**Background**

Drain crews clean house and street connections from the manhole. They need a small wheeled robot that drives into the pipe on a tether and carries a cleaning tool on an arm. We are a small maker of drain tools and will build 200 a year. Two people do all assembly, and tooling for the whole product must stay under 15,000 dollars.

**Goals**

- Work in 200 mm bore pipes and pass through 160 mm bore without the arm.
- Carry a 1 kg tool arm, drive at 0.2 m/s and pull 10 N in a dry pipe.
- On slime (friction about 0.3), drag 30 m of tether up a 2 % slope with 2 N left for the tool.
- Cross 5 mm offsets at pipe joints, dry or slimy, and clear 20 mm of debris on a flat floor.
- Survive being hauled back at 150 N by the tether or the arm, with the power off.
- Hang within 5 degrees of level on 3 mm cord, with or without the arm, so that it lands on its wheels.
- Let any wheel, the motor or the electronics be changed with hand tools, without realigning the drive.

**Constraints**

- Length at most 250 mm, to turn in at the manhole. Mass at most 2 kg without the arm.
- IP68, in 2 m of sewage with grit, hair and grease.
- A wheel may take a knock of 500 N against the manhole.
- The arm ends in a lug 4 mm thick and 20 mm wide, with a 10 mm pin across the robot. It swings 60 degrees each way from upright.
- The tether floats and weighs 16 g/m. It brings 24 V DC and an RS-485 pair through a straight four-pole M8 cable connector, and has a separate strength cord.
- The fused supply and stop button stay at the surface.
- Works cost: 1,200 dollars.

**Design reasoning**

## What the pipe and the tether ask

The 160 mm bore sets the wheels. With the tyres' outer faces 50 mm from the centre line, the bore is 2 × √(80² − 50²) = 124.9 mm high there. A 120 mm tyre passes; a much larger or wider one does not.

Slime sets the traction. The tether drags 30 m × 16 g/m × 9.81 × 0.31 = 1.5 N. Slope and bearing friction take about 1 N more. Every newton on a driven wheel therefore counts, and weight on an idle wheel is wasted.

Recovery is the hardest load on the drive. At 150 N the wheels are turned backwards through the gears, so something must give way before the teeth do.

## Large wheels behind, small ones in front

Four 120 mm wheels need more than 120 mm between axles. That makes the robot over 240 mm long and puts more metal on the front. Four 80 mm wheels leave the tow eye, whose underside is 35.5 mm below the rear axle, only 4.5 mm off the floor. I use 120 mm wheels at the rear and 80 mm at the front, 120 mm apart. The beam then slopes 9.6 degrees down to the front.

Driving all four wheels would give the best grip. But the motor fills the beam, so a shaft to the front needs a deeper beam, plus more gears and rotating seals. The cost aim decides for one driven axle. There is no steering; the curved floor centres the carriage.

## A motor that will not fit across

The gap between the tyres is 40 mm and a suitable gearmotor is 55 mm long, so it lies along the beam. A hardened bevel pair of 15 and 60 teeth turns the corner.

- **Speed:** 9,850 rpm / 76 / 4 = 32 rpm, which is 0.2 m/s on a 120 mm tyre.
- **Torque needed:** 10 N × 60 mm = 0.6 N m.
- **Torque available:** 18.4 mN m/A × 0.18 A × 304 × 0.6 efficiency = 0.6 N m at 0.2 A. The 0.29 A current limit holds the peak to 0.9 N m.

The beam is 20 mm square with a 16.5 mm bore. I considered square tube with a bolted gear case, but that joint could shift the mesh. Beam, gear case and tail are therefore milled from one piece of 6061 aluminium. At 200 a year this also avoids casting tooling for the largest part.

Motor, bronze ring and pinion form a cartridge that slides in from the front. The ring stops on the end of the bore, so the pinion returns to the same place after a motor change.

## Letting the wheels slip before the teeth break

The bevel wheel has no key. A disc spring grips its web with 620 N between two greased bronze faces: 2 × 620 N × 0.1 × 9.4 mm = about 1.2 N m. That is above the motor's peak, and adds only 20 N at the tread during a haul. The teeth see 1.2 N m / 13.54 mm / cos 20° = 94 N, and the gearhead 0.3 N m.

The clutch bush is turned and the plate is laser cut. A flat on the axle turns the plate, so the slip cannot unscrew the clutch nut.

## Keeping sewage out of the gears

Two flanged stainless ball bearings carry the rear axle, 13.8 mm apart. Outboard of each, two sprung lip seals stand back to back with grease between. One resists water and the other the air inside.

The seals run on separate collars of hardened, ground 420 stainless, so the axle itself can be soft 303 and a worn track is replaced alone. A step on each collar runs sunk in the boss, with 0.3 mm gaps, and keeps hair and grit off the first lip.

The body is filled to 0.2 bar as a leak test, which also balances 2 m of water. A relief valve opens at 0.3 bar.

## Wheels and the still front axle

Each wheel centre is needed 400 times a year. Investment casting in A356 forms the rounded spokes without milling away most of a thick disc. Nitrile tyres are moulded and bonded on, and keyed by two grooves. On slime a smooth rear tyre stalls at a joint offset of 2.7 mm, so grooves 4 mm wide and 2 mm deep cross every tread, 21 mm apart, to catch the edge. They run right through, so the mould still opens along the axle. The rear wheels have keys. The front ones turn on acetal bushes, which tolerate water and grit.

The front axle stands still in a slit clamp, so each nut undoes alone. It is aluminium, 39 g against 115 g in steel. A 500 N knock at the tyre's outer edge gives 500 N × 44 mm / 168 mm³ = 131 MPa, about half its yield.

## Arm, cords and tether

The clevis has a 4.2 mm slot and a 10 mm bore. It is pinned and welded to the beam, because the motor lies right beneath and leaves no depth for screws. The beam is bored after welding.

One lowering eye stands behind the front axle and one over the rear axle, with the centre of mass between them and below their line. The tow eye sits 29.5 mm above the floor. If the tether snags, the peak pull of 15 N lifts the nose with 440 N mm, against about 630 N mm from the weight without the arm.

## Leads, board and plug

The motor's six leads run back through an 8 mm gallery in a keel under the beam. No wire crosses a moving joint. The board is soldered to the M8 panel plug and comes out with the tail cap. A printed PA12 bracket, which needs no tooling, steadies its front end. A spare loop of lead lets the plug be pulled outside the bay.

## Building and servicing it

1. Pin and weld the clevis, then finish the bore.
2. Press in the far seals. Set the clutch on the bench and insert the rear axle.
3. Slide in the motor cartridge and lock it with one sealed screw from above.
4. Check the mesh while it is open to view, then fit the gear cover and change the shims until backlash and end float are right.
5. Draw the leads through, fit board and tail cap, then the valves.
6. Fit the front clamp, front axle, collars, wheels and nuts.

Four screws free the board. For the motor, unplug the leads at the tail, take out the front axle and clamp, release the lock screw and draw the cartridge forward. The rear axle and its shims stay put.

## Check against the brief

The model doesn't yet have the changes asked for below: it still lacks the front drive and the bigger rear bearings.

- **Length:** met for the robot itself, 219 mm. The straight cable connector adds roughly 30 mm behind it, so turning in at the manhole is to be tested.
- **Mass:** met. The estimate is 1.5 kg; adding up the pieces gives nearer 1.64 kg. The front drive and bigger bearings asked for below may add 0.36 kg at most: to be checked.
- **160 mm bore:** met, with 4.9 mm spare over the large tyres. At a 5 mm offset their rounded shoulders still leave 2 × (√(76.5² − 46.5²) − 56.5) − 5 = 3.5 mm. This also covers 200 mm.
- **Speed:** not shown under load. The calculated 0.204 m/s leaves out the tether's loss of up to 1.4 V; the speed at 10 N has to be worked out from the motor's curve.
- **1 kg arm and 10 N dry pull:** the motor gives the pull only if the drag of the four lip seals, which the 0.6 N m leaves out, stays within the 0.3 N m up to the current limit: to be measured. The rear tyres carry an estimated 15.3 N, so they need friction of 0.65. That counts the arm's weight at its pin; an arm leaning forward takes grip from them. To be tested.
- **Pull on slime:** 15.3 × 0.31 = 4.7 N, less 2.5 N, leaves 2.2 N. To be tested, with little margin.
- **5 mm offsets:** the loaded front wheels need 10.6 N × tan 29° = 5.9 N. A dry pipe gives 10 N, which leaves little for the tether: to be tested. Missed on slime: even with no drag from the tether, the front wheels stall at about 3.5 mm, and smooth rear ones, whose grip ends at 17.2°, would stall at 60 × (1 − cos 17.2°) = 2.7 mm. The grooves across the treads can help the rear wheels over the edge, but they can't push the idle front ones. This is the price of one driven axle. Before release the front wheels must be driven too, which takes a deeper beam, more gears and more rotating seals. Up a 2 % slope with all 30 m out, the front's 10.6 N × 0.31 = 3.3 N, less the tether's 1.5 N and 26 N × 0.02 = 0.5 N for the slope, leaves 1.3 N to push the rear wheels; smooth ones would still stall, as the edge must then give a grip of tan (23.6° − arctan (1.3 / 15.3)) = 0.34, so the grooves are to be tested.
- **Debris:** met, 23.2 mm under the nose's lower screw heads.
- **Recovery at 150 N:** the tow eye sees 150 / (2 × 2.5 × 6) = 5 MPa and the clevis ears 4 MPa. The beam beside the weld sees 5 MPa, where the softened metal yields at about 100. Above about 21 N on the tether, or 16 N at the arm's pin, the nose can lift until the pipe's crown stops it. To be tested.
- **Hanging level:** estimated within 2 degrees on legs of 250 and 218 mm, with the arm's weight at its pin. A leaning arm tilts it further, so its real centre of mass has to be worked in. To be tested.
- **500 N knock:** missed at the rear. At the far tyre's outer edge it puts 500 × 59 / 13.8 = 2.1 kN on one bearing, about twice the usual static rating of this size, so the races may dent. Sideways at the tread it is 500 × 60 / 13.8 = 2.2 kN. Before release the rear axle must get bearings with a static rating above 2.2 kN each at this spacing. They are bigger, so their room beside the clutch and seals has to be worked out, and wheels set further apart would use up some of the 4.9 mm spare in the 160 mm bore. The rear axle bends at up to 500 × 60 / 168 = 179 MPa, against about 240 for soft 303; keyseat and nut preload have yet to be added. The front axle holds by calculation; its clamp's four M2 screws and the cast wheels are to be tested.
- **Arm:** met. The lug fits, and a 20 mm wide arm swings back about 66 degrees from upright before it meets the rear eye, and forward about 94 before the clamp's ears.
- **Tether, 24 V and RS-485:** met, through the M8 plug and the board; the strength cord has its own eye.
- **IP68 at 2 m:** to be tested.
- **Service:** met; the pinion's stop and the shims stay as set. A driven front axle will stand in the motor's way out, so its gears too must go back without realigning: to be checked.
- **Tooling and works cost:** not costed. One motor, bought gears, cast wheels and a milled beam serve them. The front drive, which the cost aim had ruled out, works against them, so both are to be costed with it before release. Whether two people can assemble 200 a year isn't shown: a first build has to be timed.

design.py (build123d, millimetres) builds the pieces and their assembly, and ends with product, the parts list, where each made piece names the folder of its shop programs. Its other words: bodies: what moves as one, the first standing still; joins: how the copies of a body hold; joints: a tree, each at 0 in the pose drawn; flexible: thin and springy; couples: gears, screws, belts and cables; rolls: how it runs on the floor; cables: drawn only; order: each copy with the way it comes from, and how far; show: about six seconds of the product at work; along: threaded on before the wire is fixed; in_place: wound, tied or threaded where it sits; carries: the load of its use; yearly: how many are made in a year; spec: the ratings, loads, sizes and flows of such a product; drives: what moves each axis; tools: tool points with their payload. Part 1 of 2:

FILE: design.py
"""Four-wheeled drain pipe cleaning robot: a square beam on two axles, with a clevis for the tool arm."""

import functools
import math
from typing import NamedTuple

from build123d import *


# Carriage. X runs from the front axle to the rear one, Y along the axles.
WHEELBASE = 120
WHEEL_Y = 20  # from the middle to a wheel's inboard face
BEAM = 20
BEAM_GAP = 16.5  # from an axle to the beam's end
LEAD_IN, NOSE_CHAMFER, NOSE_EDGE = 0.4, 0.3, 0.2  # chamfers, from seats down to thin walls
SLIP = 0.03  # comes off a shaft or spigot that is pushed in by hand
TIGHT = 0.02  # comes off a socket that grips
K5 = 0.005  # goes onto a bearing's seat on an axle


class Wheel(NamedTuple):
    tyre_d: float
    seat_d: float  # the rim under the tyre
    opening_d: float
    spokes: int
    waist: float  # a spoke's least width
    waist_at: float  # the radius at which it lies
    flank_r: float
    crest_r: float  # rounds the spoke's outboard edges
    hub_d: float
    bore_d: float
    hub_start: float  # the hub's two faces, over the tyre's inboard face
    hub_end: float
    first_spoke: float  # degrees from the keyway
    grooves: int  # across the tread


TYRE_WIDTH = 30
SHOULDER_R = 3.5
TREAD_GROOVE, TREAD_GROOVE_DEPTH = 4, 2  # they catch the edge of an offset pipe joint
SKIN = 1  # rubber over the inboard face of rim and spokes
CREST = 29.5  # height of the spokes over the inboard face
LARGE = Wheel(120, 100, 92, 6, 5.8, 17.5, 62, 5, 18, 12, 0, CREST, -9, 18)
SMALL = Wheel(80, 68, 62.5, 5, 6, 10.5, 38, 8, 19, 16.5, SKIN, 26.3, 0, 12)
RUN_OUT = 0.1  # the rounding would end this far over the crest
SHUT_OFF = 0.8  # the tyre mould shuts on this much of the turned faces round the windows
RIM_BEVEL = 2.5  # lets the tyre's lip thicken outward
RIM_GROOVES, RIM_GROOVE, RIM_GROOVE_DEPTH = (5, 20), 3, 1  # they key the tyre to the rim
HUB_LAND = 0.5  # a hub's face stands this far beyond the windows
NUT_SEAT_D = 22
FORK_AT, FORK_ANGLE, FORK_R = 33.3, 40, 2.5
WINDOW_R = 0.8  # the windows' corners are rounded for casting
SLOPE = math.degrees(math.asin((LARGE.tyre_d - SMALL.tyre_d) / 2 / WHEELBASE))

# Clevis
CLEVIS_WIDTH, EAR_GAP = 12, 4.2  # for a link 4 thick, with the play of a fork to DIN 71752
EAR_BEVEL, EAR_BEVEL_START, EAR_BEVEL_R = 0.5, 8.5, 4.25  # leads the link in; it runs out with its cutter's radius
CLEVIS_FOOT = 3
CLEVIS_RISE = 16.5
CLEVIS_BORE = 10
CLEVIS_ROOT_R, CLEVIS_EDGE_R = 1.5, 1.5
DOWEL_D, DOWEL_HOLE = 2, 2.05  # pins to ISO 2338
FOOT_PIN_X, FOOT_PIN_Y, FOOT_PIN_DOWN, FOOT_PIN_UP = 6, 6.8, 2.5, 1.7  # two pins set the foot square on the beam

# Axles, hexagon collars and nuts
AXLE_D, AXLE_LENGTH = 12, 122
AXLE_PITCH, AXLE_THREAD = 1.25, 16  # M12 x 1.25, for nuts to ISO 8673, drawn to 8 N m at the rear and 5 N m at the front
AXLE_CHAMFER = 0.8
AXLE_SHOULDER_D = 14.5
HEX_AF = 18
NUT_HEIGHT = 10.8
KEY, KEYSEAT, KEYWAY = 4, 2.5, 1.8  # parallel keys to DIN 6885 A
WHEEL_KEY, WHEEL_KEY_Y = 16, 33
TRACK_D = 15  # a rear collar's nose bears on the inner ring and runs in the lip seals: hardened, and plunge-ground to Ra 0.4
TRACK_ENTRY_D, TRACK_LEAD = 14, 0.9  # a cone of 29 degrees, with polished edges, opens the lips
TRACK_ROOT_R = 0.5  # the root is rounded for the quench
COLLAR_RECESS_D, COLLAR_RECESS = 13.5, 1.5  # for an O-ring 11.5 x 1
COLLAR_RING_D = 11.7  # its bore, stretched on the axle

# Each front wheel runs on two acetal bushes, which bear water and grit, on the nose of its collar
BUSH_BORE, BUSH_LENGTH, BUSH_FLANGE_D, BUSH_FLANGE = 14.5, 10, 18, 1
BUSH_PRESS, BUSH_PLAY, BUSH_FLOAT = 0.08, 0.16, 0.2  # on the diameters, and at each flange

# Flanged stainless ball bearings F6801-2RS of the rear axle
BEARING_D, BEARING_WIDTH = 21, 5
BEARING_FLANGE_D, BEARING_FLANGE = 23, 1.1
INNER_RING_D, OUTER_RING_BORE = 14.9, 15.4
SEAT_SHORT = 0.3  # a bearing's seat ends this far inside its ring
SHIM, SHIM_BORE = 0.3, 21.1  # under each flange, picked in steps of 0.02: the near one for 0.08 of backlash, then the far one for the end float
END_FLOAT = 0.01  # at each rear bearing

# Two sprung lip seals 15 x 21 x 3 stand back to back outboard of each bearing, in the same bore, with grease between them.
# Water presses the outer lip on, and the body's air the inner one. They go in from inside, and the bore's end wall retains them
SEAL_WIDTH, SEAL_PLAY = 3, 0.6  # the bearing seats on its thinnest shim without meeting the widest seals that DIN 3760 allows
SEAL_OVERSIZE = 0.2  # the rubber jacket is larger than its seat
SEAL_WALL = 0.8
# A round step of the collar runs sunk in the boss: grit and hair meet a greased labyrinth of three gaps before the lip
GUARD_D, GUARD, GUARD_SUNK, GUARD_GAP = 17.6, 0.8, 0.4, 0.3
THROAT_D, GUARD_BORE = TRACK_D + 2 * GUARD_GAP, GUARD_D + 2 * GUARD_GAP
# From a bearing's inboard face to its shim's seat, to the end wall's two faces, and to the boss's end
SHIM_SEAT = BEARING_FLANGE + END_FLOAT + SHIM
SEAL_STOP = BEARING_WIDTH + SEAL_PLAY + 2 * SEAL_WIDTH
GUARD_FLOOR = SEAL_STOP + SEAL_WALL
BOSS_LENGTH = GUARD_FLOOR + GUARD_GAP + GUARD_SUNK

# Axle clamp
CLAMP_D, CLAMP_WIDTH = 27, 12
LUG, LUG_TOP, SLIT = 4, 21.5, 2
LUG_HOLE_Z = 17.5  # M4, drawn to 1.5 N m: the axle then holds about 9 N m, so each nut undoes alone
LUG_ROOT_R = 2  # the cutter's radius stays at the ears' roots
CLAMP_FLOAT = 0.05  # the axle's shoulder stands this far out of the ring at each side
GRIP_ROOM_D, GRIP_ROOM = 9, 11

# Axle clamp and tail cap close the beam's two ends, each with a spigot, an O-ring and four M2
FLANGE, FLANGE_TAP, FLANGE_EDGE = 3, 6.5, 1.9
SPIGOT, SPIGOT_PLAY = 4, 0.05
SPIGOT_CORD, SPIGOT_GROOVE, SPIGOT_GROOVE_AT, SPIGOT_GLAND = 1.5, 2, 1, 1.15

# Gear case at the beam's rear end, about the rear axle; -Y is the near side
CASE_D, CASE_FAR, CASE_BLEND_R = 44, 8, 8
HUMP_D = 30  # beyond the lowering eye, the top of the case steps down to this
BOSS_D, BOSS_CHAMFER = 24, 1.7
RIB, RIB_ROOT_R = 9, 2  # over the pinion
GEAR_ROOM_D, GEAR_ROOM_FLOOR, CLUTCH_ROOM_D = 31, 2.3, 24  # the floor lies on the near side of the middle
FAR_BEARING_Y, NEAR_BEARING_Y = 2.3, 6.5  # from the middle to each bearing's inboard face
BOSS_END = FAR_BEARING_Y + BOSS_LENGTH
COVER_FLANGE = 3
COVER_CIRCLE_D, COVER_TAP = 39, 6.5  # four M2.5
COVER_RECESS_D = 33.6  # for an O-ring 31 x 1
RECESS = 0.78  # squeezes a cord of 1 between two faces

# The motor's leads run back through a keel under the beam, and on under the gear room to the tail
KEEL_DEPTH, KEEL_WIDTH, NOSE = 19, 11, 16  # the nose keeps the beam's width
KEEL_BEVEL, KEEL_BEVEL_R, KEEL_BEVEL_FROM, KEEL_BEVEL_TO = 3.8, 4.3, -78, -45
GALLERY_D, GALLERY_Z = 8, -13.25  # wide enough for the leads' plug
TAIL_GALLERY_D, TAIL_GALLERY_Z = 8.2, -20
GALLERY_OVERLAP = 1


class Oval(NamedTuple):
    top: float  # height of the upper centre
    span: float  # down to the lower one
    upper_d: float
    lower_d: float


MOUTH, MOUTH_DEPTH = Oval(0, -GALLERY_Z, 17, 8.5), 13  # joins motor bore and gallery at the front end

# The tail holds the board, and takes the tether in line with the pipe. It lies level; its sizes run from the rear axle
TAIL_START, TAIL_END, TAIL_TOP, BELLY = 14, 47, BOSS_D / 2, -26
BAY, BAY_FLOOR = Oval(-3, 13, 16.5, 16.5), 17
BAY_MIDDLE = BAY.top - BAY.span / 2
TOW_EYE_D, TOW_EYE_HOLE, TOW_EYE_WIDTH = 10, 5, 6
TOW_EYE_X, TOW_EYE_Z, TOW_RAMP = TAIL_END - TOW_EYE_D / 2, -30.5, 25

# The body is filled to 0.2 bar before each job. The fill valve's throat lets 13 litres a minute in from a 6 bar line,
# and the relief valve, which opens at 0.3 bar, lets them out at 0.4: the seals bear 0.5
VALVE_X, VALVE_D, VALVE_PITCH, VALVE_TAIL = 28.5, 6, 0.75, 4.5  # M6 x 0.75
VALVE_AF, VALVE_FLANGE, VALVE_CAP_D, VALVE_HEIGHT, VALVE_THROAT = 10, 3, 9.5, 14, 0.5
RELIEF_X, RELIEF_THREAD, RELIEF_PITCH = 40, 5, 0.5  # M5 x 0.5
RELIEF_AF, RELIEF_BODY_D, RELIEF_HEIGHT, RELIEF_SEAT_D, RELIEF_VENT_D = 9, 7.5, 9, 3, 2
RECESS_WIDTH = 1.3  # of the ring-shaped room for a valve's O-ring

# The robot is lowered on a bridle of two legs, to an eye behind the front axle and one over the rear axle. Its centre of mass lies between
# the eyes and under the line through them, with or without the tool: on legs of 250 and 218 it hangs level within 2 degrees
EYE_D, EYE_HOLE, EYE_WIDTH = 7, 3.5, 4  # for a cord of 3
FRONT_EYE_X, FRONT_EYE_Z, REAR_EYE_Z = -92, 12, 28  # from the rear axle; the driver of the clamp screw passes over the front one

# Bevel pair, cut and bored to order by a gear maker; it runs in grease
MODULE, PINION_TEETH, WHEEL_TEETH, FACE = 0.5, 15, 60, 3
PRESSURE_ANGLE, SHIFT, BACKLASH = 20, 0.35, 0.04
SHOULDER_D, SHANK_D = 7.2, 6  # the pinion's shoulder sets its place; its ground shank runs in the motor ring
LAND, WAIST_D, SHANK_END = 4, 5.6, 1.8  # it bears on a land at each end of the journal
SNAP_D, SNAP_BORE, SNAP_WIDTH, SNAP_GAP, SNAP_PLAY = 7.3, 5.7, 0.7, 1, 0.1  # snap ring SW 6
COUPLING, COUPLING_PLAY = 10, 0.05  # its D-shaped bore floats on the gearhead's shaft
GEAR_BORE, GEAR_FACE_D, GEAR_RECESS_D = 17, 20.2, 21.4  # the wheel has no keyway: the clutch grips its ground web
GEAR_FRONT, GEAR_WEB, GEAR_BACK = 3.1, 1.3, 6
BEVEL_RATIO = WHEEL_TEETH / PINION_TEETH

# Slip clutch. A disc spring presses the bevel wheel with 620 N between a bronze plate and a bronze bush on the axle's flange.
# Its nut is set for 1.2 N m: over the motor's 0.9, and only 94 N on the teeth and 0.3 N m on the gearhead when the robot is hauled back
CLUTCH_NM = 1.2
CLUTCH_D, CLUTCH_PITCH, CLUTCH_THREAD = 15, 0.5, 3.2  # the axle's journal, which ends in M15 x 0.5
CLUTCH_FLAT, CLUTCH_FLAT_OVER = 6.5, 0.2  # a flat turns the plate with the axle, and ends this far beyond it
CLUTCH_FLANGE_D, CLUTCH_FLANGE, LINING, SLEEVE_SHORT = 20.8, 1.3, 0.5, 0.1
PLATE_D, PLATE, PLATE_PLAY = 22.5, 1.9, 0.1
DISC_BORE, DISC, DISC_FREE, DISC_FITTED = 15.2, 0.7, 1.4, 1
CLUTCH_NUT = 2
CLUTCH_FACE = GEAR_FRONT + GEAR_WEB + LINING  # from the middle to the axle's flange

# Gearmotor and its ring, ahead of the rear axle
MOTOR_BORE, MOTOR_BORE_END, PINION_HOLE, PINION_HOLE_END = 16.5, 17, 9.5, 11.8
UNREAMED_D, UNREAMED = 16.3, 0.6  # the reamer stops short of the bore's end
MOTOR_D, GEARHEAD_LENGTH, MOTOR_LENGTH = 16, 26, 55
PILOT_D, PILOT = 9, 1
SHAFT_D, SHAFT_LENGTH, SHAFT_FLAT, SHAFT_FLAT_LENGTH = 3, 12, 1, 10
MOTOR_SCREW_Y, MOTOR_TAP = 6.5, 4  # two M1.6 at the face
TAIL_SCREW_Y, TAIL_SCREW_Z = 5, 3.5  # two M1.6 in the end cap, which the motor must be ordered with
LEAD_OUT_Z = -5.25
RING_LENGTH, RING_NOTCH, RING_NOTCH_DEPTH = 19, 3.4, 6
JOURNAL, RELIEF_D, PILOT_SEAT = 14, 8, 1.3
RING_CHAMFER = 0.8
RING_PIN_Z, RING_PIN_OUT, RING_PIN_HOLE = -5.9, 2.5, 4  # a pin 2 x 6 clocks the ring and takes the motor's torque
PIN_SLOT_D, PIN_SLOT_X, PIN_SLOT_Z = 20, -9, -3  # its slot in the bore's end is sawn from the gear room
MOTOR_FACE = MOTOR_BORE_END + RING_LENGTH
LOCK_SCREW_X, LOCK_SEAT_D = 22, 7.5  # M3 from above
LOCK_RECESS_D = 5.4  # for an O-ring 3 x 1 under its head
LOCK_LENGTH, LOCK_FLANGE_D, LOCK_FLANGE = 5, 6.9, 0.7
GRIP_WALL, GRIP_LENGTH, GRIP_WIDTH, GRIP_HEIGHT, GRIP_EYE = 2, 16.5, 3, 7, 3  # a blade on the motor's tail stands out of the beam
GRIP_WINDOW, GRIP_SCREW_HOLE = 8, 2
GEARHEAD_RATIO, MOTOR_RPM = 76, 9850

# Driver board, its bracket and plugs
BOARD_LENGTH, BOARD_WIDTH, BOARD_THICKNESS = 24, 22, 1.2
BRACKET_LENGTH, BRACKET_WALL, BRACKET_PLAY, BRACKET_LIP = 4, 1.2, 0.15, 1
SOCKET_WIDTH, SOCKET_DEPTH, SOCKET_HEIGHT = 8, 4.25, 2.95  # JST SH, six ways
PLUG_WIDTH, PLUG_IN, PLUG_OUT, PLUG_HEIGHT = 6.6, 3, 2, 1.9
SOCKET_X, SOCKET_Y = 5, -1.5  # its mouth, from the middle of the board's front edge
WAYS, WAY_PITCH, WIRE_D = 6, 1, 0.6
PANEL_D, PANEL_PITCH, PANEL_BARREL = 8, 1, 13.5  # M8 coupling to IEC 61076-2-104, for a straight cable plug; its thread is left plain
PANEL_AF, PANEL_FLANGE, PANEL_RECESS_D = 12, 2.5, 10.6
PANEL_HOLE, PANEL_PLAY = 8.2, 0.1  # the cap's hollow holds the plug's hexagon against turning
PANEL_NECK, PANEL_BODY, PANEL_BODY_LENGTH = 5, 8, 7  # its body stands on the board's rear edge
PANEL_PINS = [(5.5, 1.5), (3.3, 1.5), (5.5, -1.5), (3.3, -1.5), (1.5, 3), (1.5, -3)]  # four contacts and two legs, from that edge
PANEL_PIN_D, PANEL_PIN_HOLE, PANEL_PIN = 0.8, 1, 2

# Clearance holes and pitches of the metric screws
CLEARANCE = {1.6: 1.8, 2: 2.2, 2.5: 2.9, 3: 3.4, 4: 4.5}
PITCH = {1.6: 0.35, 2: 0.4, 2.5: 0.45, 3: 0.5, 4: 0.7}

KEY_ANGLE = 27
PINION_ANGLE = 18  # from its flat to the first tooth gap
FRONT_NEAR_ANGLE, FRONT_FAR_ANGLE = 3, 36
FRONT_NUT_ANGLE = 43

UP = (Align.CENTER, Align.CENTER, Align.MIN)
DOWN = (Align.CENTER, Align.CENTER, Align.MAX)
ACROSS = Plane.XZ  # sketches seen from the near side
LEVEL = Rot(0, 0, -SLOPE)  # the tail's axes in such a sketch
TILT = Rot(0, SLOPE, 0)  # and in the beam
FLANGE_Y = (FLANGE_EDGE - BEAM / 2, BEAM / 2 - FLANGE_EDGE)
NOSE_SCREWS = [(y, z) for y in FLANGE_Y for z in (FLANGE_EDGE - KEEL_DEPTH, BEAM / 2 - FLANGE_EDGE)]
CAP_SCREWS = [(y, z) for y in FLANGE_Y for z in (BELLY + FLANGE_EDGE, TAIL_TOP - FLANGE_EDGE)]
COVER_SCREWS = [(p.position.X, p.position.Y) for p in PolarLocations(COVER_CIRCLE_D / 2, 4, 45 - SLOPE)]
FACE_SCREWS = [(0, MOTOR_SCREW_Y), (0, -MOTOR_SCREW_Y)]
TAIL_SCREWS = [(TAIL_SCREW_Z, TAIL_SCREW_Y), (TAIL_SCREW_Z, -TAIL_SCREW_Y)]
FOOT_PINS = [(FOOT_PIN_X, FOOT_PIN_Y), (-FOOT_PIN_X, -FOOT_PIN_Y)]
BEAM_FRONT = BEAM_GAP - WHEELBASE  # seen from the rear axle
MOTOR_TAIL = WHEELBASE - MOTOR_FACE - MOTOR_LENGTH  # seen from the front axle
BOARD_FRONT = TAIL_END - PANEL_NECK - BOARD_LENGTH
BOARD_Y = PANEL_BODY / 2  # its upper face looks to the near side


def crossing(z, tail_z):
    """Where a height of the beam meets a height of the tail: X in the beam, and X in the tail."""
    sin, cos = math.sin(math.radians(SLOPE)), math.cos(math.radians(SLOPE))
    return (tail_z - z * cos) / sin, (tail_z * cos - z) / sin


GALLERY_KINK, TAIL_GALLERY_KINK = crossing(GALLERY_Z, TAIL_GALLERY_Z)


def section(points):
    """A half section through the Z axis, from (radius, height) corners."""
    with BuildSketch(Plane.XZ) as half:
        with BuildLine():
            Polyline(*points, close=True)
        make_face()
    return half.sketch


def turned(points):
    with BuildPart() as part:
        revolve(section(points), Axis.Z)
    return part.part


def drilled_depth(size, thread):
    """Full-diameter depth of a blind tap hole: three pitches more than its thread."""
    return thread + 3 * PITCH[size]


def drill_point(diameter):
    return diameter / 2 / math.tan(math.radians(70))


def drilled_hole(diameter, depth):
    """A blind hole down from z = 0, with the drill's point."""
    return turned([(0, 0), (diameter / 2, 0), (diameter / 2, -depth), (0, -depth - drill_point(diameter))])


def tapped_hole(size, thread):
    """A blind tapped hole down from z = 0, with the drill's run-out and point."""
    core, depth = size - PITCH[size], drilled_depth(size, thread)
    return turned([(0, 0), (size / 2, 0), (size / 2, -thread), (core / 2, -thread), (core / 2, -depth), (0, -depth - drill_point(core))])


def oval(size, inset=0.0):
    """Two arcs, one over the other, and their tangents."""
    upper, lower, bottom = size.upper_d / 2 - inset, size.lower_d / 2 - inset, size.top - size.span
    lean = math.asin((upper - lower) / size.span)
    (x0, y0), (x1, y1) = ((r * math.cos(lean), centre - r * math.sin(lean)) for r, centre in ((upper, size.top), (lower, bottom)))
    with BuildSketch() as outline:
        with BuildLine():
            ThreePointArc((x0, y0), (0, size.top + upper), (-x0, y0))
            Line((-x0, y0), (-x1, y1))
            ThreePointArc((-x1, y1), (0, bottom - lower), (x1, y1))
            Line((x1, y1), (x0, y0))
        make_face()
    return outline.sketch


def oval_pocket(size, depth):
    """From x = 0 along +X, with a lead-in."""
    with BuildPart() as room:
        extrude(Plane.YZ * oval(size), depth)
        extrude(Plane.YZ * oval(size, -LEAD_IN), LEAD_IN, taper=45)
    return room.part


def oval_spigot(size):
    """What closes that pocket, with the groove for its O-ring."""
    with BuildPart() as spigot:
        extrude(Plane.YZ * oval(size, SPIGOT_PLAY), SPIGOT)
        chamfer(spigot.edges().group_by(Axis.X)[-1], LEAD_IN)
        extrude(Plane.YZ.offset(SPIGOT_GROOVE_AT) * (oval(size) - oval(size, SPIGOT_GLAND)), SPIGOT_GROOVE, mode=Mode.SUBTRACT)
    return spigot.part


# Wheels. Z is the axle, from the inboard face outward.


def flank_centre(wheel, side):
    """Centre of the arc that bounds the first window on one side."""
    spoke = wheel.first_spoke + (side < 0) * 360 / wheel.spokes
    return Vector(wheel.waist_at, side * (wheel.waist / 2 + wheel.flank_r)).rotate(Axis.Z, spoke)


def flare(width, radius):
    """Section of a window's wall at that width, which opens by a radius toward the spoke's crest."""
    top = CREST + RUN_OUT
    with BuildSketch(Plane.XZ) as wall:
        with BuildLine():
            Polyline((width, top - radius), (width, -1), (0, -1), (0, top), (width + radius, top))
            RadiusArc((width, top - radius), (width + radius, top), radius)
        make_face()
    return wall.sketch


def on_radius(edge, diameter):
    return all(abs(math.hypot(p.X, p.Y) - diameter / 2) < 1e-3 for p in (edge @ 0, edge @ 0.5, edge @ 1))


def upright(edges):
    """The edges that run along the axle, and on up the rounded crest."""
    return edges.filter_by(lambda e: abs((e @ 1).Z - (e @ 0).Z) > 1.5)


@functools.cache
def window(wheel):
    """The room between two spokes."""
    with BuildPart() as flank:
        revolve(flare(wheel.flank_r, wheel.crest_r), Axis.Z)
    with BuildPart() as room:
        with BuildSketch(Plane.XY.offset(-1)):
            with Locations(Rot(0, 0, wheel.first_spoke + 180 + 180 / wheel.spokes)):
                Circle(wheel.opening_d / 2)
                Circle(wheel.hub_d / 2, mode=Mode.SUBTRACT)
        extrude(amount=CREST + 1 + RUN_OUT / 2)
        for side in (1, -1):
            with Locations(Pos(flank_centre(wheel, side)) * Rot(0, 0, side * 90)):
                add(flank.part, mode=Mode.INTERSECT)
        corners = upright(room.edges()).filter_by(lambda e: on_radius(e, wheel.opening_d) or on_radius(e, wheel.hub_d))
        fillet(corners, WINDOW_R)
    return room.part


@functools.cache
def fork():
    """The room between the two branches of a large spoke."""
    reach = LARGE.opening_d / 2 - FORK_AT
    with BuildPart() as wall:
        extrude(flare(reach, FORK_R), 2 * reach, both=True)
    apex = Rot(0, 0, LARGE.first_spoke) * Pos(FORK_AT, 0)
    with BuildPart() as room:
        with BuildSketch(Plane.XY.offset(-1)):
            with Locations(Rot(0, 0, 180)):
                Circle(LARGE.opening_d / 2)
        extrude(amount=CREST + 1 + RUN_OUT / 2)
        for side in (1, -1):
            with Locations(apex * Rot(0, 0, side * (90 + FORK_ANGLE / 2)) * Pos(-reach, 0)):
                add(wall.part, mode=Mode.INTERSECT)
        fillet(upright(room.edges()), WINDOW_R)
    return room.part


def windows(wheel):
    rooms = [window(wheel), fork()] if wheel is LARGE else [window(wheel)]
    return [Rot(0, 0, k * 360 / wheel.spokes) * room for room in rooms for k in range(wheel.spokes)]


def rim_line(wheel):
    """Where the tyre lies on the rim, from the inboard face outward."""
    seat, root = wheel.seat_d / 2, wheel.seat_d / 2 - RIM_GROOVE_DEPTH
    grooves = [point for z in RIM_GROOVES for point in ((seat, z), (root, z), (root, z + RIM_GROOVE), (seat, z + RIM_GROOVE))]
    return [(seat, SKIN), *grooves, (seat, CREST - RIM_BEVEL), (wheel.opening_d / 2 + SHUT_OFF, CREST)]


def spoked_disc(wheel, outline):
    """Rim, spokes and a solid hub, within that half section."""
    with BuildPart() as disc:
        revolve(section(outline), Axis.Z)
        if wheel.hub_end < CREST:  # the nut sits below the spokes' crests
            with Locations((0, 0, wheel.hub_end)):
                Cylinder(NUT_SEAT_D / 2, CREST, align=UP, mode=Mode.SUBTRACT)
        add(windows(wheel), mode=Mode.SUBTRACT)
    return disc.part


def bore(diameter, start, end, lead=LEAD_IN):
    """A through bore along Z with a lead-in at each mouth."""
    r = diameter / 2
    return turned([(0, start), (r + lead, start), (r, start + lead), (r, end - lead), (r + lead, end), (0, end)])


def make_large_wheel_centre():
    hub = LARGE.hub_d / 2 + HUB_LAND
    with BuildPart() as centre:
        add(spoked_disc(LARGE, [(0, LARGE.hub_start), (hub, LARGE.hub_start), (hub, SKIN), *rim_line(LARGE), (0, CREST)]))
        add(bore(LARGE.bore_d, LARGE.hub_start, LARGE.hub_end), mode=Mode.SUBTRACT)
        with BuildSketch():  # keyway
            Rectangle(AXLE_D / 2 + KEYWAY, KEY, align=(Align.MIN, Align.CENTER))
        extrude(amount=LARGE.hub_end, mode=Mode.SUBTRACT)
    return centre.part


def make_small_wheel_centre():
    with BuildPart() as centre:
        add(spoked_disc(SMALL, [(0, SMALL.hub_start), *rim_line(SMALL), (0, CREST)]))
        add(bore(SMALL.bore_d, SMALL.hub_start, SMALL.hub_end), mode=Mode.SUBTRACT)
    return centre.part


def make_wheel_bush():
    """Its flange lies on z = 0."""
    inside, outside, flange, edge = BUSH_BORE / 2, (SMALL.bore_d + BUSH_PRESS) / 2, BUSH_FLANGE_D / 2, NOSE_CHAMFER
    with BuildPart() as bush:
        revolve(section([(inside + edge, -BUSH_LENGTH), (outside - edge, -BUSH_LENGTH), (outside, edge - BUSH_LENGTH), (outside, 0), (flange, 0), (flange, BUSH_FLANGE),
                         (inside + edge, BUSH_FLANGE), (inside, BUSH_FLANGE - edge), (inside, edge - BUSH_LENGTH)]), Axis.Z)
    return bush.part


def tyre_section(wheel):
    tread, hub, rim = wheel.tyre_d / 2, wheel.hub_d / 2 + HUB_LAND, rim_line(wheel)
    with BuildSketch(Plane.XZ) as half:
        with BuildLine():
            Polyline((hub, 0), (tread, 0), (tread, TYRE_WIDTH), (rim[-1][0], TYRE_WIDTH), *rim[::-1], (hub, SKIN), close=True)
        make_face()
        fillet(half.vertices().group_by(Axis.X)[-1], SHOULDER_R)
    return half.sketch


def window_outlines(wheel, wider):
    """The casting's windows on its inboard face, so much wider all round."""
    rim, spread = wheel.opening_d / 2 + wider, math.radians(FORK_ANGLE / 2)
    with BuildSketch() as between:
        with Locations(Rot(0, 0, wheel.first_spoke + 180 + 180 / wheel.spokes)):
            Circle(rim)
            Circle(wheel.hub_d / 2 - wider, mode=Mode.SUBTRACT)
        for side in (1, -1):
            with Locations(Pos(flank_centre(wheel, side)) * Rot(0, 0, side * 90)):
                Circle(wheel.flank_r + wider, mode=Mode.INTERSECT)
        fillet(between.vertices(), WINDOW_R + wider)
    with BuildSketch() as forked:
        with Locations(Rot(0, 0, 180)):
            Circle(LARGE.opening_d / 2 + wider)
        with Locations(Rot(0, 0, LARGE.first_spoke) * Pos(FORK_AT - wider / math.sin(spread), 0)):
            Polygon((0, 0), (rim, -rim * math.tan(spread)), (rim, rim * math.tan(spread)), align=None, mode=Mode.INTERSECT)
        fillet(forked.vertices(), WINDOW_R + wider)
    with BuildSketch() as holes:
        with PolarLocations(0, wheel.spokes):
            add([between.sketch, forked.sketch] if wheel is LARGE else between.sketch)
    return holes.sketch


def tyre(wheel):
    """Solid rubber round the rim; it runs on as a skin over the inboard face of the spokes."""
    with BuildPart() as rubber:
        revolve(tyre_section(wheel), Axis.Z)
        extrude(window_outlines(wheel, SHUT_OFF), SKIN, dir=(0, 0, 1), mode=Mode.SUBTRACT)
        with PolarLocations(wheel.tyre_d / 2, wheel.grooves):
            Box(2 * TREAD_GROOVE_DEPTH, TREAD_GROOVE, TYRE_WIDTH, align=UP, mode=Mode.SUBTRACT)
    return rubber.part


def make_large_tyre():
    return tyre(LARGE)


def make_small_tyre():
    return tyre(SMALL)


# Frame


def on_case(vertex):
    return abs(math.hypot(vertex.X, vertex.Y) - CASE_D / 2) < 1e-6


def beam_outline():
    """Beam, keel, gear case and tail, seen along the axle."""
    kink, _ = crossing(-KEEL_DEPTH, BELLY)
    low, high, root = ((LEVEL * Pos(x, z)).position for x, z in ((TAIL_END, BELLY), (TAIL_END, TAIL_TOP), (0, TAIL_TOP)))
    with BuildSketch() as outline:
        Polygon((0, BEAM / 2), (BEAM_FRONT, BEAM / 2), (BEAM_FRONT, -KEEL_DEPTH), (kink, -KEEL_DEPTH), low, high, root, align=None)
        Circle(CASE_D / 2)
        fillet(outline.vertices().filter_by(on_case), CASE_BLEND_R)
    return outline.sketch


def tow_outline():
    """The same with the tow eye behind its ramp."""
    r, ramp = TOW_EYE_D / 2, math.radians(TOW_RAMP)
    x, z = TOW_EYE_X - r * math.sin(ramp), TOW_EYE_Z - r * math.cos(ramp)
    foot = x - (BELLY - z) / math.tan(ramp)
    with BuildSketch() as outline:
        add(beam_outline())
        with Locations(LEVEL):
            Polygon((foot, BELLY), (x, z), (TAIL_END, TOW_EYE_Z), (TAIL_END, BAY_MIDDLE), align=None)
        with Locations(TOW_EYE):
            Circle(r)
        fillet(outline.vertices().sort_by_distance((LEVEL * Pos(foot, BELLY)).position)[0], CASE_BLEND_R)
    return outline.sketch


def eyes_outline():
    """And with the two lowering eyes."""
    r = EYE_D / 2
    with BuildSketch() as outline:
        add(tow_outline())
        Rectangle(EYE_D, REAR_EYE_Z, align=(Align.CENTER, Align.MIN))
        with Locations(*EYES):
            Circle(r)
        rear = outline.vertices().filter_by(lambda v: on_case(v) and abs(abs(v.X) - r) < 1e-6)
        front = outline.vertices().filter_by(lambda v: abs(v.X - FRONT_EYE_X) < r and abs(v.Y - BEAM / 2) < 1e-6)
        fillet([*rear, *front], CASE_BLEND_R)
    return outline.sketch


EYES = [Vector(FRONT_EYE_X, FRONT_EYE_Z), Vector(0, REAR_EYE_Z)]
TOW_EYE = (LEVEL * Pos(TOW_EYE_X, TOW_EYE_Z)).position


def keel_relief():
    """Where the keel is narrower than the beam: from the nose, round under the gear case, to the tail."""
    with BuildSketch() as relief:
        with Locations((BEAM_FRONT + NOSE, -BEAM / 2)):
            Rectangle(WHEELBASE, CASE_D, align=(Align.MIN, Align.MAX))
        Circle(CASE_D / 2, mode=Mode.SUBTRACT)
        with Locations(LEVEL * Pos(TAIL_START, 0)):
            Rectangle(WHEELBASE, WHEELBASE, align=(Align.MIN, Align.CENTER), mode=Mode.SUBTRACT)
        fillet(relief.vertices().filter_by(lambda v: v.Y > -CASE_D), CASE_BLEND_R)
    return relief.sketch


def far_shoulder():
    """Where the gear case ends with the lowering eye: over the beam, the hump and the tail."""
    with BuildSketch() as shoulder:
        with Locations((0, BEAM / 2)):
            Rectangle(CASE_D + CASE_BLEND_R, CASE_D, align=(Align.CENTER, Align.MIN))
        with Locations(LEVEL * Pos(0, TAIL_TOP)):
            Rectangle(CASE_D / 2 + CASE_BLEND_R / 2, CASE_D / 2, align=(Align.MIN, Align.MIN))
            Rectangle(TAIL_END, CASE_D, align=(Align.MIN, Align.MAX), mode=Mode.SUBTRACT)
        Circle(HUMP_D / 2, mode=Mode.SUBTRACT)
        fillet(shoulder.vertices().filter_by(lambda v: abs(math.hypot(v.X, v.Y) - HUMP_D / 2) < 1e-6), CASE_BLEND_R)
    return shoulder.sketch


def far_step():
    """Where the gear case is narrower than the beam: over the rib, the boss and the tail."""
    with BuildSketch() as step:
        with Locations((-BEAM_GAP, RIB / 2)):
            Rectangle(CASE_D + CASE_BLEND_R, CASE_D, align=(Align.MIN, Align.MIN))
        Circle(BOSS_D / 2, mode=Mode.SUBTRACT)
        with Locations(LEVEL * Pos(0, TAIL_TOP)):
            Rectangle(TAIL_END, CASE_D, align=(Align.MIN, Align.MAX), mode=Mode.SUBTRACT)
        fillet(step.vertices().filter_by(lambda v: abs(v.Y - RIB / 2) < 1e-6), RIB_ROOT_R)
    return step.sketch


def seal_bore(at):
    """Half section of the room for a bearing whose inboard face lies at that height, for its two seals, and for the collar's guard."""
    seat, throat, guard = BEARING_D / 2, THROAT_D / 2, GUARD_BORE / 2
    points = [(CLUTCH_ROOM_D / 2, SHIM_SEAT), (seat + NOSE_CHAMFER, SHIM_SEAT), (seat, SHIM_SEAT + NOSE_CHAMFER), (seat, SEAL_STOP), (throat, SEAL_STOP),
              (throat, GUARD_FLOOR), (guard, GUARD_FLOOR), (guard, BOSS_LENGTH)]
    return [(r, at + z) for r, z in points]


def make_chassis_beam():
    """Square beam, gear case and tail in one. Origin on the rear axle."""
    half = BEAM / 2
    near = ACROSS.offset(half)
    with BuildSketch() as bevel:
        with Locations(((KEEL_BEVEL_FROM + KEEL_BEVEL_TO) / 2, KEEL_BEVEL - KEEL_BEVEL_R - KEEL_DEPTH)):
            SlotCenterToCenter(KEEL_BEVEL_TO - KEEL_BEVEL_FROM, 2 * KEEL_BEVEL_R)
    with BuildPart() as flank:  # what comes off the keel's sides
        extrude(ACROSS.offset(KEEL_WIDTH / 2) * keel_relief(), half)
        extrude(ACROSS.offset(-KEEL_WIDTH / 2) * bevel.sketch, KEEL_BEVEL + 0.2, taper=45)
        mirror(about=ACROSS)
    with BuildPart() as beam:
        extrude(ACROSS * beam_outline(), half, both=True)
        extrude(ACROSS.offset(-EYE_WIDTH / 2) * far_shoulder(), -half, mode=Mode.SUBTRACT)
        extrude(ACROSS.offset(-CASE_FAR) * far_step(), -half, mode=Mode.SUBTRACT)
        with BuildSketch(ACROSS.offset(-half)):
            Circle(BOSS_D / 2)
        extrude(amount=half - BOSS_END)
        chamfer(beam.edges().group_by(Axis.Y)[-1], BOSS_CHAMFER)

        # Eyes and keel
        extrude(ACROSS * eyes_outline(), EYE_WIDTH / 2, both=True)
        extrude(ACROSS * (tow_outline() - beam_outline()), TOW_EYE_WIDTH / 2, both=True)
        with Locations(ACROSS), Locations(*EYES):
            Cylinder(EYE_HOLE / 2, EYE_WIDTH, mode=Mode.SUBTRACT)
        with Locations(ACROSS), Locations(TOW_EYE):
            Cylinder(TOW_EYE_HOLE / 2, TOW_EYE_WIDTH, mode=Mode.SUBTRACT)
        add(flank.part, mode=Mode.SUBTRACT)

        # Rooms of gear and clutch, and the seat of the far bearing and seals
        room = GEAR_ROOM_D / 2
        with Locations(Rot(-90, 0, 0)):
            add(turned([(0, -half), (COVER_RECESS_D / 2, -half), (COVER_RECESS_D / 2, RECESS - half), (room, RECESS - half), (room, -GEAR_ROOM_FLOOR),
                        (CLUTCH_ROOM_D / 2, -GEAR_ROOM_FLOOR), *seal_bore(FAR_BEARING_Y), (0, BOSS_END)]), mode=Mode.SUBTRACT)
        with Locations(near), Locations(*COVER_SCREWS):
            add(tapped_hole(2.5, COVER_TAP), mode=Mode.SUBTRACT)
        with BuildSketch(ACROSS):
            SlotCenterPoint((PIN_SLOT_X / 2, PIN_SLOT_Z / 2), (PIN_SLOT_X, PIN_SLOT_Z), PIN_SLOT_D)
        extrude(amount=DOWEL_HOLE / 2, both=True, mode=Mode.SUBTRACT)

        # Motor bore, gallery and their mouth, from the front end
        r = MOTOR_BORE / 2
        with Locations(Rot(0, -90, 0)):
            add(turned([(0, PINION_HOLE_END - drill_point(PINION_HOLE)), (PINION_HOLE / 2, PINION_HOLE_END), (PINION_HOLE / 2, MOTOR_BORE_END), (UNREAMED_D / 2, MOTOR_BORE_END),
                        (UNREAMED_D / 2, MOTOR_BORE_END + UNREAMED), (r, MOTOR_BORE_END + UNREAMED), (r, -BEAM_FRONT), (0, -BEAM_FRONT)]), mode=Mode.SUBTRACT)
        with Locations(Pos(BEAM_FRONT, 0, GALLERY_Z) * Rot(0, -90, 0)):
            add(drilled_hole(GALLERY_D, GALLERY_KINK + GALLERY_OVERLAP - BEAM_FRONT), mode=Mode.SUBTRACT)
        with Locations((BEAM_FRONT, 0, 0)):
            add(oval_pocket(MOUTH, MOUTH_DEPTH), mode=Mode.SUBTRACT)
        with Locations(*[Pos(BEAM_FRONT, y, z) * Rot(0, -90, 0) for y, z in NOSE_SCREWS]):
            add(tapped_hole(2, FLANGE_TAP), mode=Mode.SUBTRACT)

        # The board's bay and the gallery's rear leg, from the tail's end, and the valves' threads
        with Locations(TILT * Pos(TAIL_END, 0, 0) * Rot(0, 0, 180)):
            add(oval_pocket(BAY, TAIL_END - BAY_FLOOR), mode=Mode.SUBTRACT)
        with Locations(TILT * Pos(TAIL_END, 0, TAIL_GALLERY_Z) * Rot(0, 90, 0)):
            add(drilled_hole(TAIL_GALLERY_D, TAIL_END - TAIL_GALLERY_KINK + GALLERY_OVERLAP), mode=Mode.SUBTRACT)
        with Locations(*[TILT * Pos(TAIL_END, y, z) * Rot(0, 90, 0) for y, z in CAP_SCREWS]):
            add(tapped_hole(2, FLANGE_TAP), mode=Mode.SUBTRACT)
        for x, thread in ((VALVE_X, VALVE_D), (RELIEF_X, RELIEF_THREAD)):
            with Locations(TILT * Pos(x, 0, 0)):
                Cylinder(thread / 2, BEAM, align=UP, mode=Mode.SUBTRACT)

        # Top: the motor's lock screw and the pins of the clevis
        with Locations((-LOCK_SCREW_X, 0, 0)):
            Cylinder(CLEARANCE[3] / 2, BEAM, align=UP, mode=Mode.SUBTRACT)
        with Locations((-LOCK_SCREW_X, 0, half)):
            Cylinder(LOCK_SEAT_D / 2, half, align=UP, mode=Mode.SUBTRACT)
            Cylinder(LOCK_RECESS_D / 2, RECESS, align=DOWN, mode=Mode.SUBTRACT)
        with Locations((-WHEELBASE / 2, 0, half)), Locations(*FOOT_PINS):
            add(drilled_hole(DOWEL_HOLE, FOOT_PIN_DOWN), mode=Mode.SUBTRACT)
    return beam.part


def make_clevis():
    """Origin in the middle of the foot's underside."""
    half = BEAM / 2
    path_r = half - EAR_BEVEL + EAR_BEVEL_R
    with BuildSketch() as path:
        with Locations((0, CLEVIS_RISE)):
            SlotArc(CenterArc((0, 0), path_r, 0, 180, mode=Mode.PRIVATE), 2 * EAR_BEVEL_R)
        with Locations(*[(x, (CLEVIS_RISE + EAR_BEVEL_START) / 2) for x in (-path_r, path_r)]):
            SlotCenterToCenter(CLEVIS_RISE - EAR_BEVEL_START, 2 * EAR_BEVEL_R, rotation=90)
    with BuildPart() as bevels:
        extrude(ACROSS.offset(EAR_GAP / 2) * path.sketch, 2 * EAR_BEVEL, taper=45)
        mirror(about=ACROSS)
    with BuildPart() as clevis:
        with BuildSketch(Plane.YZ) as front:
            Rectangle(BEAM, CLEVIS_FOOT, align=(Align.CENTER, Align.MIN))
            Rectangle(CLEVIS_WIDTH, CLEVIS_RISE + BEAM, align=(Align.CENTER, Align.MIN))
            step = front.vertices().filter_by(lambda v: abs(v.Y - CLEVIS_FOOT) < 1e-6)
            fillet(step.filter_by(lambda v: abs(v.X) < half - 1), CLEVIS_ROOT_R)
            fillet(front.vertices().filter_by(lambda v: abs(v.Y - CLEVIS_FOOT) < 1e-6 and abs(v.X) > half - 1e-6), CLEVIS_EDGE_R)
            with Locations((0, CLEVIS_FOOT)):
                Rectangle(EAR_GAP, CLEVIS_RISE + BEAM, align=(Align.CENTER, Align.MIN), mode=Mode.SUBTRACT)
        extrude(amount=half, both=True)
        with BuildSketch(ACROSS):
            Rectangle(BEAM, CLEVIS_RISE, align=(Align.CENTER, Align.MIN))
            with Locations((0, CLEVIS_RISE)):
                Circle(half)
                Circle(CLEVIS_BORE / 2, mode=Mode.SUBTRACT)
        extrude(amount=BEAM, both=True, mode=Mode.INTERSECT)
        add(bevels.part, mode=Mode.SUBTRACT)
        with Locations(*[Pos(x, y, 0) * Rot(180, 0, 0) for x, y in FOOT_PINS]):
            add(drilled_hole(DOWEL_HOLE, FOOT_PIN_UP), mode=Mode.SUBTRACT)
    return clevis.part


def clamp_outline(root_r=LUG_ROOT_R, neck=BEAM_GAP):
    """Ring, ears and neck of the axle clamp, seen along the axle. The neck's underside is a skid."""
    heel = Vector(BEAM_GAP - FLANGE, -KEEL_DEPTH)
    toe = (heel.normalized() * (CLAMP_D / 2)).rotate(Axis.Z, -math.degrees(math.acos(CLAMP_D / 2 / heel.length)))
    with BuildSketch() as outline:
        Circle(CLAMP_D / 2)
        Rectangle(2 * LUG + SLIT, LUG_TOP, align=(Align.CENTER, Align.MIN))
        Polygon(toe, heel, (neck, -KEEL_DEPTH), (neck, BEAM / 2), (0, BEAM / 2), align=None)
        fillet(outline.vertices().filter_by(lambda v: abs(math.hypot(v.X, v.Y) - CLAMP_D / 2) < 1e-6 and v.Y > 1), root_r)
    return outline.sketch


def make_axle_clamp():
    """Slit ring that grips the front axle; its flange and spigot close the beam. Origin on the front axle."""
    with BuildPart() as clamp:
        extrude(ACROSS * clamp_outline(), CLAMP_WIDTH / 2, both=True)
        with BuildSketch(Plane.YZ.offset(BEAM_GAP)):  # flange
            with Locations((0, -KEEL_DEPTH)):
                Rectangle(BEAM, KEEL_DEPTH + BEAM / 2, align=(Align.CENTER, Align.MIN))
            with Locations(*NOSE_SCREWS):
                Circle(CLEARANCE[2] / 2, mode=Mode.SUBTRACT)
        extrude(amount=-FLANGE)
        with Locations((BEAM_GAP, 0, 0)):
            add(oval_spigot(MOUTH))
        with Locations(Pos(BEAM_GAP + SPIGOT, 0, 0) * Rot(0, 90, 0)):
            Cylinder(GRIP_ROOM_D / 2, GRIP_ROOM, align=DOWN, mode=Mode.SUBTRACT)
        with Locations(ACROSS):
            add(bore(AXLE_SHOULDER_D, -CLAMP_WIDTH / 2, CLAMP_WIDTH / 2), mode=Mode.SUBTRACT)
        Box(SLIT, BEAM, 2 * LUG_TOP, align=UP, mode=Mode.SUBTRACT)
        with Locations(Pos(0, 0, LUG_HOLE_Z) * Rot(0, 90, 0)):  # M4 in the front ear, clearance in the rear one
            Cylinder(4 / 2, SLIT + LUG, align=DOWN, mode=Mode.SUBTRACT)
            Cylinder(CLEARANCE[4] / 2, SLIT + LUG, align=UP, mode=Mode.SUBTRACT)
    return clamp.part


CAP_HOLLOW = (BAY.upper_d - PANEL_AF - PANEL_PLAY) / 2  # inside the bay's outline


def make_tail_cap():
    """Carries the tether's plug, and with it the board. X runs forward from the face that lies on the tail."""
    with BuildPart() as cap:
        with BuildSketch(Plane.YZ):
            with Locations((0, BELLY)):
                Rectangle(BEAM, TAIL_TOP - BELLY, align=(Align.CENTER, Align.MIN))
            with Locations(*CAP_SCREWS):
                Circle(CLEARANCE[2] / 2, mode=Mode.SUBTRACT)
            with Locations((0, BAY_MIDDLE)):
                Circle(PANEL_HOLE / 2, mode=Mode.SUBTRACT)
        extrude(amount=-FLANGE)
        add(oval_spigot(BAY))
        extrude(Plane.YZ * oval(BAY, CAP_HOLLOW), SPIGOT, mode=Mode.SUBTRACT)
    return cap.part


COVER_SPIGOT = BEAM / 2 - NEAR_BEARING_Y
COVER_END = BOSS_LENGTH - COVER_SPIGOT


def make_gear_cover():
    """Holds the near bearing and its seals. Z runs outward from the face that lies on the case."""
    spigot, boss = (GEAR_ROOM_D - SLIP) / 2, BOSS_D / 2
    with BuildPart() as cover:
        revolve(section([(CLUTCH_ROOM_D / 2, -COVER_SPIGOT), (spigot - LEAD_IN, -COVER_SPIGOT), (spigot, LEAD_IN - COVER_SPIGOT), (spigot, 0), (CASE_D / 2, 0),
                         (CASE_D / 2, COVER_FLANGE), (boss, COVER_FLANGE), (boss, COVER_END - BOSS_CHAMFER), (boss - BOSS_CHAMFER, COVER_END),
                         *seal_bore(-COVER_SPIGOT)[::-1]]), Axis.Z)
        with Locations(*COVER_SCREWS):
            Cylinder(CLEARANCE[2.5] / 2, COVER_FLANGE, align=UP, mode=Mode.SUBTRACT)
    return cover.part


# Axles and collars. Z runs toward the near side, and the keys lie along X.

FRONT_SHOULDER_Y = CLAMP_WIDTH / 2 + CLAMP_FLOAT
FRONT_NUT_Y = WHEEL_Y + SMALL.hub_end + BUSH_FLANGE + BUSH_FLOAT
# Place, length and width of the keyseats. The keys lift out by hand, so that collars and cover come off.
KEYS = [(side * WHEEL_KEY_Y, WHEEL_KEY + SLIP, KEY + SLIP) for side in (-1, 1)]


class Axle(NamedTuple):
    shoulder_d: float
    shoulder: tuple  # from the middle to its far and its near face
    seats: tuple  # lengths of the bearing seats beside them


FRONT_AXLE = Axle(AXLE_SHOULDER_D - SLIP, (FRONT_SHOULDER_Y, FRONT_SHOULDER_Y), (0, 0))
REAR_AXLE = Axle(CLUTCH_D - 2 * NOSE_CHAMFER, (FAR_BEARING_Y, NEAR_BEARING_Y), (BEARING_WIDTH - SEAT_SHORT, BEARING_WIDTH - SEAT_SHORT))


def axle_section(size):
    """A shoulder, and its bearing seats if it has any; the rest is a slip fit, threaded at the ends."""
    end, seat, shaft = AXLE_LENGTH / 2, (AXLE_D + K5) / 2, (AXLE_D - SLIP) / 2

    def half(way, start, length):
        seats = [(seat, start), (seat, start + length)] if length else []
        points = [(size.shoulder_d / 2, start), *seats, (shaft, start + length), (shaft, end - AXLE_CHAMFER), (shaft - AXLE_CHAMFER, end), (0, end)]
        return [(r, way * z) for r, z in points]

    return section(half(-1, size.shoulder[0], size.seats[0])[::-1] + half(1, size.shoulder[1], size.seats[1]))


def make_front_axle():
    """Stands still in the axle clamp. It is of aluminium, to keep weight off the idle wheels."""
    with BuildPart() as axle:
        revolve(axle_section(FRONT_AXLE), Axis.Z)
    return axle.part

def make_rear_axle():
    journal, flange, shoulder, back = (CLUTCH_D - SLIP) / 2, CLUTCH_FLANGE_D / 2, REAR_AXLE.shoulder_d / 2, CLUTCH_FACE + CLUTCH_FLANGE
    with BuildPart() as axle:
        revolve(axle_section(REAR_AXLE), Axis.Z)
        # Journal, flange and flat of the clutch
        revolve(section([(0, -FAR_BEARING_Y), (shoulder, -FAR_BEARING_Y), (journal, NOSE_CHAMFER - FAR_BEARING_Y), (journal, CLUTCH_FACE), (flange, CLUTCH_FACE),
                         (flange, back), (0, back)]), Axis.Z)
        with Locations((CLUTCH_FLAT, 0, GEAR_FRONT + CLUTCH_FLAT_OVER)):
            Box(CLUTCH_D, CLUTCH_D, CLUTCH_D, align=(Align.MIN, Align.CENTER, Align.MAX), mode=Mode.SUBTRACT)
        with BuildSketch(Plane.YZ.offset(AXLE_D / 2 - KEYSEAT)):  # keyseats
            for at, length, width in KEYS:
                with Locations((0, at)):
                    SlotOverall(length, width, rotation=90)
        extrude(amount=AXLE_D, mode=Mode.SUBTRACT)
    return axle.part


class Collar(NamedTuple):
    length: float
    hexagon: float
    nose_d: float
    entry_d: float  # at the nose's end
    lead: float
    recess: float = 0
    root_r: float = 0
    guard: float = 0  # the round step between hexagon and nose


SLEEVE_D = BUSH_BORE - BUSH_PLAY
FRONT_COLLAR = Collar(FRONT_NUT_Y - FRONT_SHOULDER_Y, WHEEL_Y - BUSH_FLOAT - FRONT_SHOULDER_Y, SLEEVE_D, SLEEVE_D - 2 * NOSE_EDGE, NOSE_EDGE)
FAR_COLLAR = Collar(WHEEL_Y - FAR_BEARING_Y - BEARING_WIDTH, WHEEL_Y - FAR_BEARING_Y - GUARD_FLOOR - GUARD_GAP - GUARD, TRACK_D, TRACK_ENTRY_D, TRACK_LEAD,
                    COLLAR_RECESS, TRACK_ROOT_R, GUARD)
NEAR_COLLAR = FAR_COLLAR._replace(length=WHEEL_Y - NEAR_BEARING_Y - BEARING_WIDTH, hexagon=0)  # it ends with its guard


def collar(size):
    """Z runs from the free face along the nose: inward to the bearing at the rear, outward through the wheel at the front."""
    nose = size.nose_d / 2
    with BuildPart() as part:
        if size.hexagon:
            with BuildSketch():
                RegularPolygon(HEX_AF / 2, 6, major_radius=False)
            extrude(amount=size.hexagon)
        if size.guard:
            Cylinder(GUARD_D / 2, size.hexagon + size.guard, align=UP)
        revolve(section([(0, 0), (nose, 0), (nose, size.length - size.lead), (size.entry_d / 2, size.length), (0, size.length)]), Axis.Z)
        if size.root_r:
            fillet(part.edges().filter_by(lambda e: on_radius(e, size.nose_d)).sort_by(Axis.Z)[0], size.root_r)
        add(bore(AXLE_D, size.recess, size.length, NOSE_EDGE), mode=Mode.SUBTRACT)
        if size.recess:
            r = COLLAR_RECESS_D / 2
            add(turned([(0, 0), (r + NOSE_CHAMFER, 0), (r, NOSE_CHAMFER), (r, size.recess), (0, size.recess)]), mode=Mode.SUBTRACT)
    return part.part


def make_front_collar():
    return collar(FRONT_COLLAR)


def make_far_rear_collar():
    return collar(FAR_COLLAR)


def make_near_rear_collar():
    return collar(NEAR_COLLAR)


# Slip clutch. Z runs along the rear axle, toward the near side.


def make_clutch_bush():
    """The bevel wheel turns on its sleeve and rubs on its flange, which lies on z = 0."""
    inside, sleeve, flange, end, edge = CLUTCH_D / 2, (GEAR_BORE - SLIP) / 2, CLUTCH_FLANGE_D / 2, SLEEVE_SHORT - GEAR_WEB, NOSE_EDGE
    with BuildPart() as bush:
        revolve(section([(inside, end), (sleeve, end), (sleeve, 0), (flange, 0), (flange, LINING), (inside + edge, LINING), (inside, LINING - edge)]), Axis.Z)
    return bush.part


def plate_hole():
    with BuildSketch() as hole:
        Circle(CLUTCH_D / 2 + PLATE_PLAY)
        with Locations((CLUTCH_FLAT + PLATE_PLAY, 0)):
            Rectangle(CLUTCH_D, CLUTCH_D, align=(Align.MIN, Align.CENTER), mode=Mode.SUBTRACT)
    return hole.sketch


def make_clutch_plate():
    """Slides on the axle's flat."""
    with BuildPart() as plate:
        with BuildSketch():
            Circle(PLATE_D / 2)
            add(plate_hole(), mode=Mode.SUBTRACT)
        extrude(amount=PLATE)
    return plate.part


def make_clutch_nut():
    """From the collars' hexagon bar."""
    with BuildPart() as nut:
        with BuildSketch():
            RegularPolygon(HEX_AF / 2, 6, major_radius=False)
            Circle(CLUTCH_D / 2, mode=Mode.SUBTRACT)
        extrude(amount=CLUTCH_NUT)
    return nut.part


# Drive cartridge. Z runs forward from the rear axle or from the motor's face, and X is up.


def make_motor_ring():
    """Centres the gearhead, and carries the pinion on two lands 10 apart: of the greatest tooth load, 94 N, they take 145 and 51 N,
    and the gearhead's shaft none. Z = 0 on the end of the beam's bore."""
    r, journal, relief, pilot = (MOTOR_BORE - SLIP) / 2, SHANK_D / 2, RELIEF_D / 2, PILOT_D / 2
    step, edge = RING_LENGTH - PILOT_SEAT, NOSE_CHAMFER
    with BuildPart() as ring:
        revolve(section([(journal + NOSE_EDGE, 0), (r - RING_CHAMFER, 0), (r, RING_CHAMFER), (r, RING_LENGTH), (pilot + edge, RING_LENGTH), (pilot, RING_LENGTH - edge),
                         (pilot, step), (relief, step), (relief, JOURNAL), (journal, JOURNAL), (journal, NOSE_EDGE)]), Axis.Z)
        with BuildSketch():  # room for the heads of the motor screws
            with Locations(*[(0, 2 * y) for _, y in FACE_SCREWS]):
                SlotCenterToCenter(2 * MOTOR_SCREW_Y, RING_NOTCH, rotation=90)
        extrude(amount=RING_NOTCH_DEPTH, mode=Mode.SUBTRACT)
        with Locations(*FACE_SCREWS):
            Cylinder(CLEARANCE[1.6] / 2, RING_LENGTH, align=UP, mode=Mode.SUBTRACT)
        with Locations(Pos(0, 0, LOCK_SCREW_X - MOTOR_BORE_END) * Rot(0, 90, 0)):
            Cylinder(3 / 2, MOTOR_BORE, align=UP, mode=Mode.SUBTRACT)
        with Locations(Pos(RING_PIN_Z, 0, 0) * Rot(180, 0, 0)):
            add(drilled_hole(DOWEL_D, RING_PIN_HOLE), mode=Mode.SUBTRACT)
    return ring.part


def make_grip_bracket():
    """The cartridge is pushed in, turned and drawn out by this blade. Origin on the motor's tail, axes as the carriage's."""
    with BuildPart() as bracket:
        with BuildSketch(Plane.YZ):
            Circle(MOTOR_D / 2)
            with Locations((0, LEAD_OUT_Z + 2 * WIRE_D)):
                Rectangle(GRIP_WINDOW, MOTOR_D, align=(Align.CENTER, Align.MAX), mode=Mode.SUBTRACT)
            with Locations((TAIL_SCREW_Y, TAIL_SCREW_Z), (-TAIL_SCREW_Y, TAIL_SCREW_Z)):
                Circle(GRIP_SCREW_HOLE / 2, mode=Mode.SUBTRACT)
        extrude(amount=-GRIP_WALL)
        with BuildSketch(ACROSS):
            with Locations((GRIP_HEIGHT / 2 - GRIP_WALL - GRIP_LENGTH, 0)):
                Rectangle(GRIP_LENGTH - GRIP_HEIGHT / 2, GRIP_HEIGHT, align=(Align.MIN, Align.CENTER))
                Circle(GRIP_HEIGHT / 2)
                Circle(GRIP_EYE / 2, mode=Mode.SUBTRACT)
        extrude(amount=GRIP_WIDTH / 2, both=True)
    return bracket.part


# Electrics in the tail


def make_board_bracket():
    """A hoop on the bay's floor, with two slots that steady the board's front corners. Origin on that floor, axes as the tail's."""
    middle, slot = BOARD_Y + BOARD_THICKNESS / 2, BOARD_THICKNESS + 2 * BRACKET_PLAY
    with BuildPart() as bracket:
        with BuildSketch(Plane.YZ):
            add(oval(BAY, BRACKET_PLAY))
            add(oval(BAY, BRACKET_PLAY + BRACKET_WALL), mode=Mode.SUBTRACT)
            with Locations((middle, BAY_MIDDLE)):
                Rectangle(slot + 2 * BRACKET_WALL, CASE_D)
            with Locations((middle - slot / 2 - BRACKET_WALL, BAY_MIDDLE)):
                Rectangle(BEAM, BOARD_WIDTH - 2 * BRACKET_LIP, align=(Align.MIN, Align.CENTER), mode=Mode.SUBTRACT)
            add(oval(BAY, BRACKET_PLAY), mode=Mode.INTERSECT)
        extrude(amount=BRACKET_LENGTH)
        floor, mouth = BOARD_FRONT - BAY_FLOOR - BRACKET_PLAY, BRACKET_LENGTH - 2 * LEAD_IN
        side = [(floor, slot / 2), (mouth, slot / 2), (BRACKET_LENGTH, slot / 2 + LEAD_IN)]
        with BuildSketch(Plane.XY.offset(BAY_MIDDLE)):
            with Locations((0, middle)):
                Polygon(*[(x, -y) for x, y in side], *side[::-1], align=None)
        extrude(amount=BOARD_WIDTH / 2 + BRACKET_PLAY, both=True, mode=Mode.SUBTRACT)
    return bracket.part


def make_driver_board():
    """Controller, RS-485 line, H-bridge and pressure sensor. Origin under the middle of the front edge."""
    with BuildPart() as board:
        with BuildSketch():
            Rectangle(BOARD_LENGTH, BOARD_WIDTH, align=(Align.MIN, Align.CENTER))
            with Locations(*[(BOARD_LENGTH - x, y) for x, y in PANEL_PINS]):
                Circle(PANEL_PIN_HOLE / 2, mode=Mode.SUBTRACT)
        extrude(amount=BOARD_THICKNESS)
    return board.part


# Bought parts, modelled to their catalogue sizes


def bevel_gear(teeth, mate, shift, hub):
    """Straight bevel gear with its apex at the origin and a tooth gap on +X. hub: its section from the rim's back round to its front."""
    cone, reach = math.atan2(teeth, mate), MODULE * math.hypot(teeth, mate) / 2
    along, out = Vector(math.sin(cone), 0, math.cos(cone)), Vector(math.cos(cone), 0, -math.sin(cone))
    tip, root, toe = MODULE * (1 + shift), MODULE * (shift - 1.25), 1 - FACE / reach
    pitch_r, pressure = reach * math.tan(cone), math.radians(PRESSURE_ANGLE)

    def point(scale, height, side=0):
        return (along * reach + out * height + Vector(0, side, 0)) * scale

    def flank(scale, height, way):
        r = pitch_r + height
        roll = math.acos(min(pitch_r * math.cos(pressure) / r, 1))
        gap = math.pi * MODULE / 2 - 2 * shift * MODULE * math.tan(pressure) + BACKLASH
        angle = gap / 2 / pitch_r + math.tan(roll) - roll - math.tan(pressure) + pressure
        return point(scale, r * math.cos(angle) - pitch_r, way * r * math.sin(angle))

    def gap_at(scale):
        a, b = ([flank(scale, h, way) for h in (root, (root + tip) / 2, tip + 0.1)] for way in (1, -1))
        return Face(Wire([Edge.make_three_point_arc(*a), Edge.make_line(a[2], b[2]), Edge.make_three_point_arc(*b[::-1]), Edge.make_line(b[0], a[0])]))

    rim = [(p.X, p.Z) for p in (point(toe, root - 0.15), point(toe, tip), point(1, tip), point(1, root - 0.15))]
    with BuildPart() as space:
        loft([gap_at(toe - 0.02), gap_at(1.03)], ruled=True)
    with BuildPart() as gear:
        revolve(section([*rim, *hub] + ([] if hub[-1][0] else [(0, rim[0][1])])), Axis.Z)
        with PolarLocations(0, teeth):
            add(space.part, mode=Mode.SUBTRACT)
    return gear.part
